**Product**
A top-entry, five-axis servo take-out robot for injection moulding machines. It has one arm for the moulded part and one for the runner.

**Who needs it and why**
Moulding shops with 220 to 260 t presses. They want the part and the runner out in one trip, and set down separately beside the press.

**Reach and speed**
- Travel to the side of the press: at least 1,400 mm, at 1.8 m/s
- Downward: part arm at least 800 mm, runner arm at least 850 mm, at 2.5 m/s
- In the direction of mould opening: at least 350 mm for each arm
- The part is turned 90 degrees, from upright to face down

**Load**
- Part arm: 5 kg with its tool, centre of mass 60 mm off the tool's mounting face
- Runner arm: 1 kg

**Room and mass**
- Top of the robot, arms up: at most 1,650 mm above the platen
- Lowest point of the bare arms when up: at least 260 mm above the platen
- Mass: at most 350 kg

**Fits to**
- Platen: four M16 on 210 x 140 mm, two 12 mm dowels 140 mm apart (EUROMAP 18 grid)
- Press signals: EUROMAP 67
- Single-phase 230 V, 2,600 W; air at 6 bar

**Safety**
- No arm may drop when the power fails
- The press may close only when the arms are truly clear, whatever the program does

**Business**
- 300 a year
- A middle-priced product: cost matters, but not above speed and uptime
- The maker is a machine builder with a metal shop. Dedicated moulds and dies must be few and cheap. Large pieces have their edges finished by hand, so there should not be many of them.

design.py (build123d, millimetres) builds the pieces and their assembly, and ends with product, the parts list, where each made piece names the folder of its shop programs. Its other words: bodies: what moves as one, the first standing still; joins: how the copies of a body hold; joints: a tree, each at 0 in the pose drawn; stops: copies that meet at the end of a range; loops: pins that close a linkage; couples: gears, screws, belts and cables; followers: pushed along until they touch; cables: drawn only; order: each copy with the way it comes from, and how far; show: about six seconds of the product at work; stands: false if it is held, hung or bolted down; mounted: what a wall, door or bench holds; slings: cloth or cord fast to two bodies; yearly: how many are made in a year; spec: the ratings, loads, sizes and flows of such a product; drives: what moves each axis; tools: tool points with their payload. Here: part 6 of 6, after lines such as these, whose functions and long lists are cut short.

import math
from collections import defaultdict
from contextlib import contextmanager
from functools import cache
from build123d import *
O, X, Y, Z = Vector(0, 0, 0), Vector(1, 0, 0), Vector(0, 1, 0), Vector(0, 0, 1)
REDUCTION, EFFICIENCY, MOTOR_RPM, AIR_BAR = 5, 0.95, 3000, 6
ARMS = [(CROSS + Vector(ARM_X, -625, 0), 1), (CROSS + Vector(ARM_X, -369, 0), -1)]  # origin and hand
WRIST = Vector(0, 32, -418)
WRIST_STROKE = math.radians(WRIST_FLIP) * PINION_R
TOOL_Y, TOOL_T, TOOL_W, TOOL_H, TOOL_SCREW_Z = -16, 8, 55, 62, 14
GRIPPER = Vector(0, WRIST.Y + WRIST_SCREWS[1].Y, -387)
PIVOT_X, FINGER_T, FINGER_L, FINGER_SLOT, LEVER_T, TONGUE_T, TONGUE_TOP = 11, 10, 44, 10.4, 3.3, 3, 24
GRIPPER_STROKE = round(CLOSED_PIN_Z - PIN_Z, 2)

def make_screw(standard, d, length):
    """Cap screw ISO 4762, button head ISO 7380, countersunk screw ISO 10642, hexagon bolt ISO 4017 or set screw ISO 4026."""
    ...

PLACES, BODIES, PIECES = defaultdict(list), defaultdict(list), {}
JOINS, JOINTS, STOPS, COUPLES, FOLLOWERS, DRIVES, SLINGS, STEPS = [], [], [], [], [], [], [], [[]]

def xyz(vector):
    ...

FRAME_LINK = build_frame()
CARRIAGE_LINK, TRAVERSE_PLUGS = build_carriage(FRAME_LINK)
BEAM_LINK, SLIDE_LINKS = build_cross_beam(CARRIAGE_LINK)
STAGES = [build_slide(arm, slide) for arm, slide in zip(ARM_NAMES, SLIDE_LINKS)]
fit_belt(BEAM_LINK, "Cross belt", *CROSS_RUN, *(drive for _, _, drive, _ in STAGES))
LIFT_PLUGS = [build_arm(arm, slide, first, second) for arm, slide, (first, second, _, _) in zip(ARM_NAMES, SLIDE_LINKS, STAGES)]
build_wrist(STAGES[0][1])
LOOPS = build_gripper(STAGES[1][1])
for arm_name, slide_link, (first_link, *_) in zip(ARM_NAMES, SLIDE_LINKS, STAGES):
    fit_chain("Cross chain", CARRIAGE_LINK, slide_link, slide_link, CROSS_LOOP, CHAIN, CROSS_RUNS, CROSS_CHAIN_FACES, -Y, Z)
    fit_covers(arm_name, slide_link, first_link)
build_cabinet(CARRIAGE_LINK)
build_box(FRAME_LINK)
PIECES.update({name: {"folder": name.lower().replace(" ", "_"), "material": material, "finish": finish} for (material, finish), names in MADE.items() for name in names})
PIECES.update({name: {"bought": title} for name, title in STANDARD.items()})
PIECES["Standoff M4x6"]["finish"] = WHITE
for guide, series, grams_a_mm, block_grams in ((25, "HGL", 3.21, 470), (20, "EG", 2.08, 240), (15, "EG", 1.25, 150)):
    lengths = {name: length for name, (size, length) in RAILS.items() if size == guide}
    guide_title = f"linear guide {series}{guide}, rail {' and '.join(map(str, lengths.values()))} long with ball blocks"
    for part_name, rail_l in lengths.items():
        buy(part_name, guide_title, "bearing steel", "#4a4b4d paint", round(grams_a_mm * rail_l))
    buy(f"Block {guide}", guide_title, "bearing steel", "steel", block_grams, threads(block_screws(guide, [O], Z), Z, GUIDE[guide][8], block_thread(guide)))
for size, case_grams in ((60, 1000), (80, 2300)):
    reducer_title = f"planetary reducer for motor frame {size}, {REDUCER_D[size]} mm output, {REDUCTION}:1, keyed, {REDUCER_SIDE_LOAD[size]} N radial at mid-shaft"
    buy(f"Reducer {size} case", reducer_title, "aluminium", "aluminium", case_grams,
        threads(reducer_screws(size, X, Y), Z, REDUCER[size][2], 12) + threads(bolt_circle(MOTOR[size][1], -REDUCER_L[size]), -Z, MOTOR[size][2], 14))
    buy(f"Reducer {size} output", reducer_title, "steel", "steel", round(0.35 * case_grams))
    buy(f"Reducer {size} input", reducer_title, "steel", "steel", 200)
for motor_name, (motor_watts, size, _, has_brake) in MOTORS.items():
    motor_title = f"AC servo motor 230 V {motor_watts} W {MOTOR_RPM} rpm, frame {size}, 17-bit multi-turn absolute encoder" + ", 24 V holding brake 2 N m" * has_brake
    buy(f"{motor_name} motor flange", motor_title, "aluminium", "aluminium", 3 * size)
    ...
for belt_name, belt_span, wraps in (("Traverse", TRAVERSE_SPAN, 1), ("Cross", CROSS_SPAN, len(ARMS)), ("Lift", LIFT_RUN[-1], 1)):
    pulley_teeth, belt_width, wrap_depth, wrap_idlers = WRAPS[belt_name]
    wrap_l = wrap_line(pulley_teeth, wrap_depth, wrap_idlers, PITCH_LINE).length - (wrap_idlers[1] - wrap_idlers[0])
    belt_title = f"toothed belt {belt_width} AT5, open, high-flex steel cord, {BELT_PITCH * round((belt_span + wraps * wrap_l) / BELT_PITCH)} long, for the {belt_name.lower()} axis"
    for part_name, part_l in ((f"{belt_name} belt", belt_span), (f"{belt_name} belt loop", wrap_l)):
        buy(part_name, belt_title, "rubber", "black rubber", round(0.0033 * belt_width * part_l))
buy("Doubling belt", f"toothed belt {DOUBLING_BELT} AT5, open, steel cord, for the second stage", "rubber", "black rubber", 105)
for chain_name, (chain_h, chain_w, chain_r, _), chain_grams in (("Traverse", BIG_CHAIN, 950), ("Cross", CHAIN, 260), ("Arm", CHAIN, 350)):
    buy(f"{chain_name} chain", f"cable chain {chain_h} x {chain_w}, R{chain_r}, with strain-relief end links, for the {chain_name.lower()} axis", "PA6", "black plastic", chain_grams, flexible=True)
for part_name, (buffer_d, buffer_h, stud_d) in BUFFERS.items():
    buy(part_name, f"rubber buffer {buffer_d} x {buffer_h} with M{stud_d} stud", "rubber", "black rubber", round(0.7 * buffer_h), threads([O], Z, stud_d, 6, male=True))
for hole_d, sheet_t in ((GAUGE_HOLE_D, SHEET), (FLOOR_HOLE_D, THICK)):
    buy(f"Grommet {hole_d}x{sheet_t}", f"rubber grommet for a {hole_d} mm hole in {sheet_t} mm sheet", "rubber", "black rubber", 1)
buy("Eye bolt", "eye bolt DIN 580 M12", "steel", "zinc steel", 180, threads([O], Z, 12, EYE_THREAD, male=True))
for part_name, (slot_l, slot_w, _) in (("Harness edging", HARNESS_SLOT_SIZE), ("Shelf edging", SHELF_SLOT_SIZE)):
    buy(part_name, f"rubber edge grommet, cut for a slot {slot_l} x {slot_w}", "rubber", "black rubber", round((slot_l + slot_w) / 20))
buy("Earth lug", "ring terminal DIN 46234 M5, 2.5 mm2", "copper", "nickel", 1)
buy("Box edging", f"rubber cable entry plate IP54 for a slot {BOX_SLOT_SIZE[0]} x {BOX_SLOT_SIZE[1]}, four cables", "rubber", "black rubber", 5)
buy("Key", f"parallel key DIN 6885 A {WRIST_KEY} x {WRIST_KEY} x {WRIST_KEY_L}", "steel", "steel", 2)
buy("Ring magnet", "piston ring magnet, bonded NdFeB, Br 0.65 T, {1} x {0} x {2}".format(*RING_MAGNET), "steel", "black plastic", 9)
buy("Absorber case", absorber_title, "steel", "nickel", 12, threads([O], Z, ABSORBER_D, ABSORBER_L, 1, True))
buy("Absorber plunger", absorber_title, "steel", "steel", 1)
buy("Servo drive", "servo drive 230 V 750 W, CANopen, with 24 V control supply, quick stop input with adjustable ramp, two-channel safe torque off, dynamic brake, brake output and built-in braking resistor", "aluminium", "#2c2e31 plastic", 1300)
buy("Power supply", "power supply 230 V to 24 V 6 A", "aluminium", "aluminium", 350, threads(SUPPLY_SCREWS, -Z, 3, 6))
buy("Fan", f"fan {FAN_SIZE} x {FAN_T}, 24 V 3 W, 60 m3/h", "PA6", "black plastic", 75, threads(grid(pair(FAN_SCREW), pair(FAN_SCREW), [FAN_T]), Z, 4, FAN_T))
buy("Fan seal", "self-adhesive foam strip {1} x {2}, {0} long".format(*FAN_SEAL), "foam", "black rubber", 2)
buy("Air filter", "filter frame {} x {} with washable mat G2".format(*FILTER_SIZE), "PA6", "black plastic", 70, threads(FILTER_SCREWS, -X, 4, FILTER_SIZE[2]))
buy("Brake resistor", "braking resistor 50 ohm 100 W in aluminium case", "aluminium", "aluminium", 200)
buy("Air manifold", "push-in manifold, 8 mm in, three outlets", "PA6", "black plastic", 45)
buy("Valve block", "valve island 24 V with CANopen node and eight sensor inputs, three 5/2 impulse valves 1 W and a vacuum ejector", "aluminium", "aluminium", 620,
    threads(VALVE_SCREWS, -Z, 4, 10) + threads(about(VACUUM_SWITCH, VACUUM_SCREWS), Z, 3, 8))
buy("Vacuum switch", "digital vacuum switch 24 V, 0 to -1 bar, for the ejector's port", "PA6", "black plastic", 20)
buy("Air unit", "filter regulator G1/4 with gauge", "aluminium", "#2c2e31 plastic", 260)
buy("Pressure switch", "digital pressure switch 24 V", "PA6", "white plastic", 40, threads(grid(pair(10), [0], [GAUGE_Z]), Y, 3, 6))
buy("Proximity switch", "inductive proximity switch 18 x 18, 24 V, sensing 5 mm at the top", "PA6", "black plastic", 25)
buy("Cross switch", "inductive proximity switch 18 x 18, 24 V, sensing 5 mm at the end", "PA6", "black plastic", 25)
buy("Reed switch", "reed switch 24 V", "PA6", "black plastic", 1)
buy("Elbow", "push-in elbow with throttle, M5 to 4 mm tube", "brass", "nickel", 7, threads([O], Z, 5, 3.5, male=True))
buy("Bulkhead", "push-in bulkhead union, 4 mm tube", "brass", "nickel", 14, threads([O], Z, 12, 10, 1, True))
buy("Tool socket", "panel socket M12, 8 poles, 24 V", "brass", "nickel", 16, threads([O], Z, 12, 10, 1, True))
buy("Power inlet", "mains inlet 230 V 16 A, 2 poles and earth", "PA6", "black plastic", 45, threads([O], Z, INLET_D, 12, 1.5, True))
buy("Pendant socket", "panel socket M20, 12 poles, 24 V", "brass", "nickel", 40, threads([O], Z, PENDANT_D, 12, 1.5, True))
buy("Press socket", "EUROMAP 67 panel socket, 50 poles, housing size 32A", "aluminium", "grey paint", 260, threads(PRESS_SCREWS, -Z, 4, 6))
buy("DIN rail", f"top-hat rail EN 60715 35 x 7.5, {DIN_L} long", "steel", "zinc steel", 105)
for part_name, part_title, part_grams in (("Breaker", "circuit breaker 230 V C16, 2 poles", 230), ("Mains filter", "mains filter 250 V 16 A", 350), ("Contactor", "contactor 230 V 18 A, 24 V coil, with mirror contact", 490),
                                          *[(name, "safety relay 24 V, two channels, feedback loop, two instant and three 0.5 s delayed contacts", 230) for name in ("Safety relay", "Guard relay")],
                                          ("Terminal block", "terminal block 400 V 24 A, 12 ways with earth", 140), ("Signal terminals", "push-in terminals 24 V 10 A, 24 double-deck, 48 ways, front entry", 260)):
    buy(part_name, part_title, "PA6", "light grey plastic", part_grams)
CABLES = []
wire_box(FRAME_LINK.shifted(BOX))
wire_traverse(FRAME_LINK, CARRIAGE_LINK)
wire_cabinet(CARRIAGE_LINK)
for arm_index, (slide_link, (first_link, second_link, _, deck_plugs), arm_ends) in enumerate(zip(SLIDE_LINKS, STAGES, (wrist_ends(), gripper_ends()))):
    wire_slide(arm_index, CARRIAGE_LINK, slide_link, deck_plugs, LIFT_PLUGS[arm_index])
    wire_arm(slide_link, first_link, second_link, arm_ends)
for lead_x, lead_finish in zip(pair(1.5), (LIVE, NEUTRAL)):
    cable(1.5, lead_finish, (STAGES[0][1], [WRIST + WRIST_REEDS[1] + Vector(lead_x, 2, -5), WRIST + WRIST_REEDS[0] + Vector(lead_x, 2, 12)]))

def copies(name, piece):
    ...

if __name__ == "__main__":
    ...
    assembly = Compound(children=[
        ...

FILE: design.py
        *copies("Cap screw M6x12", make_screw("ISO4762", 6, 12)),  # Cap screw M6x12
        *copies("Cap screw M6x16", make_screw("ISO4762", 6, 16)),  # Cap screw M6x16
        *copies("Cap screw M6x20", make_screw("ISO4762", 6, 20)),  # Cap screw M6x20
        *copies("Cap screw M6x25", make_screw("ISO4762", 6, 25)),  # Cap screw M6x25
        *copies("Cap screw M6x35", make_screw("ISO4762", 6, 35)),  # Cap screw M6x35
        *copies("Cap screw M6x40", make_screw("ISO4762", 6, 40)),  # Cap screw M6x40
        *copies("Cap screw M6x45", make_screw("ISO4762", 6, 45)),  # Cap screw M6x45
        *copies("Cap screw M8x25", make_screw("ISO4762", 8, 25)),  # Cap screw M8x25
        *copies("Cap screw M10x25", make_screw("ISO4762", 10, 25)),  # Cap screw M10x25
        *copies("Cap screw M10x30", make_screw("ISO4762", 10, 30)),  # Cap screw M10x30
        *copies("Cap screw M16x30", make_screw("ISO4762", 16, 30)),  # Cap screw M16x30
        *copies("Hex screw M5x12", make_screw("ISO4017", 5, 12)),  # Hex screw M5x12
        *copies("Hex screw M5x20", make_screw("ISO4017", 5, 20)),  # Hex screw M5x20
        *copies("Hex screw M5x40", make_screw("ISO4017", 5, 40)),  # Hex screw M5x40
        *copies("Hex screw M5x65", make_screw("ISO4017", 5, 65)),  # Hex screw M5x65
        *copies("Set screw M4x10", make_screw("ISO4026", 4, 10)),  # Set screw M4x10
        *copies("Set screw M4x16", make_screw("ISO4026", 4, 16)),  # Set screw M4x16
        *copies("Sunk screw M10x25", make_screw("ISO10642", 10, 25)),  # Sunk screw M10x25
    ])

product = {
    "name": "Five-axis servo take-out robot",
    "yearly": 300,
    "pieces": PIECES,
    "bodies": dict(BODIES),
    "joins": JOINS,
    "joints": JOINTS,
    "stops": STOPS,
    "loops": LOOPS,
    "couples": COUPLES,
    "followers": FOLLOWERS,
    "drives": DRIVES,
    "slings": SLINGS,
    "tools": [{"on": "Tool plate-1", "at": xyz(ARMS[0][0] + WRIST + Y * (TOOL_Y - TOOL_T)), "payload_kg": 5},
              {"on": "Gripper body-1", "at": xyz(STAGES[1][1].at(GRIPPER - Z * FINGER_L)), "payload_kg": 1}],
    "cables": CABLES,
    "order": STEPS[0],
    "show": [{"move": {"product lift": 200, "runner lift": 215}, "seconds": 0.8},
             {"move": {"product cross": -200, "runner cross": 100}, "seconds": 0.5},
             {"move": {"gripper piston": GRIPPER_STROKE}, "seconds": 0.3},
             {"move": {"product cross": -100, "runner cross": -60}, "seconds": 0.4},
             {"move": {"product lift": 0, "runner lift": 0}, "seconds": 0.7},
             {"move": {"traverse": 1300, "wrist rack": round(WRIST_STROKE, 1)}, "seconds": 1.3},
             {"move": {"product lift": 140, "gripper piston": 0}, "seconds": 0.6},
             {"move": {"product lift": 0}, "seconds": 0.5},
             {"move": {"traverse": 0, "wrist rack": 0, "product cross": 0, "runner cross": 0}, "seconds": 1.3}],
    "stands": False,
    "mounted": ["Base plate-1"],
    "spec": {"grams": 310000, "volts": 230, "watts": 2600, "loads": [{"in": name, "bar": AIR_BAR} for name in ("Wrist body-1", "Gripper body-1")]},
}
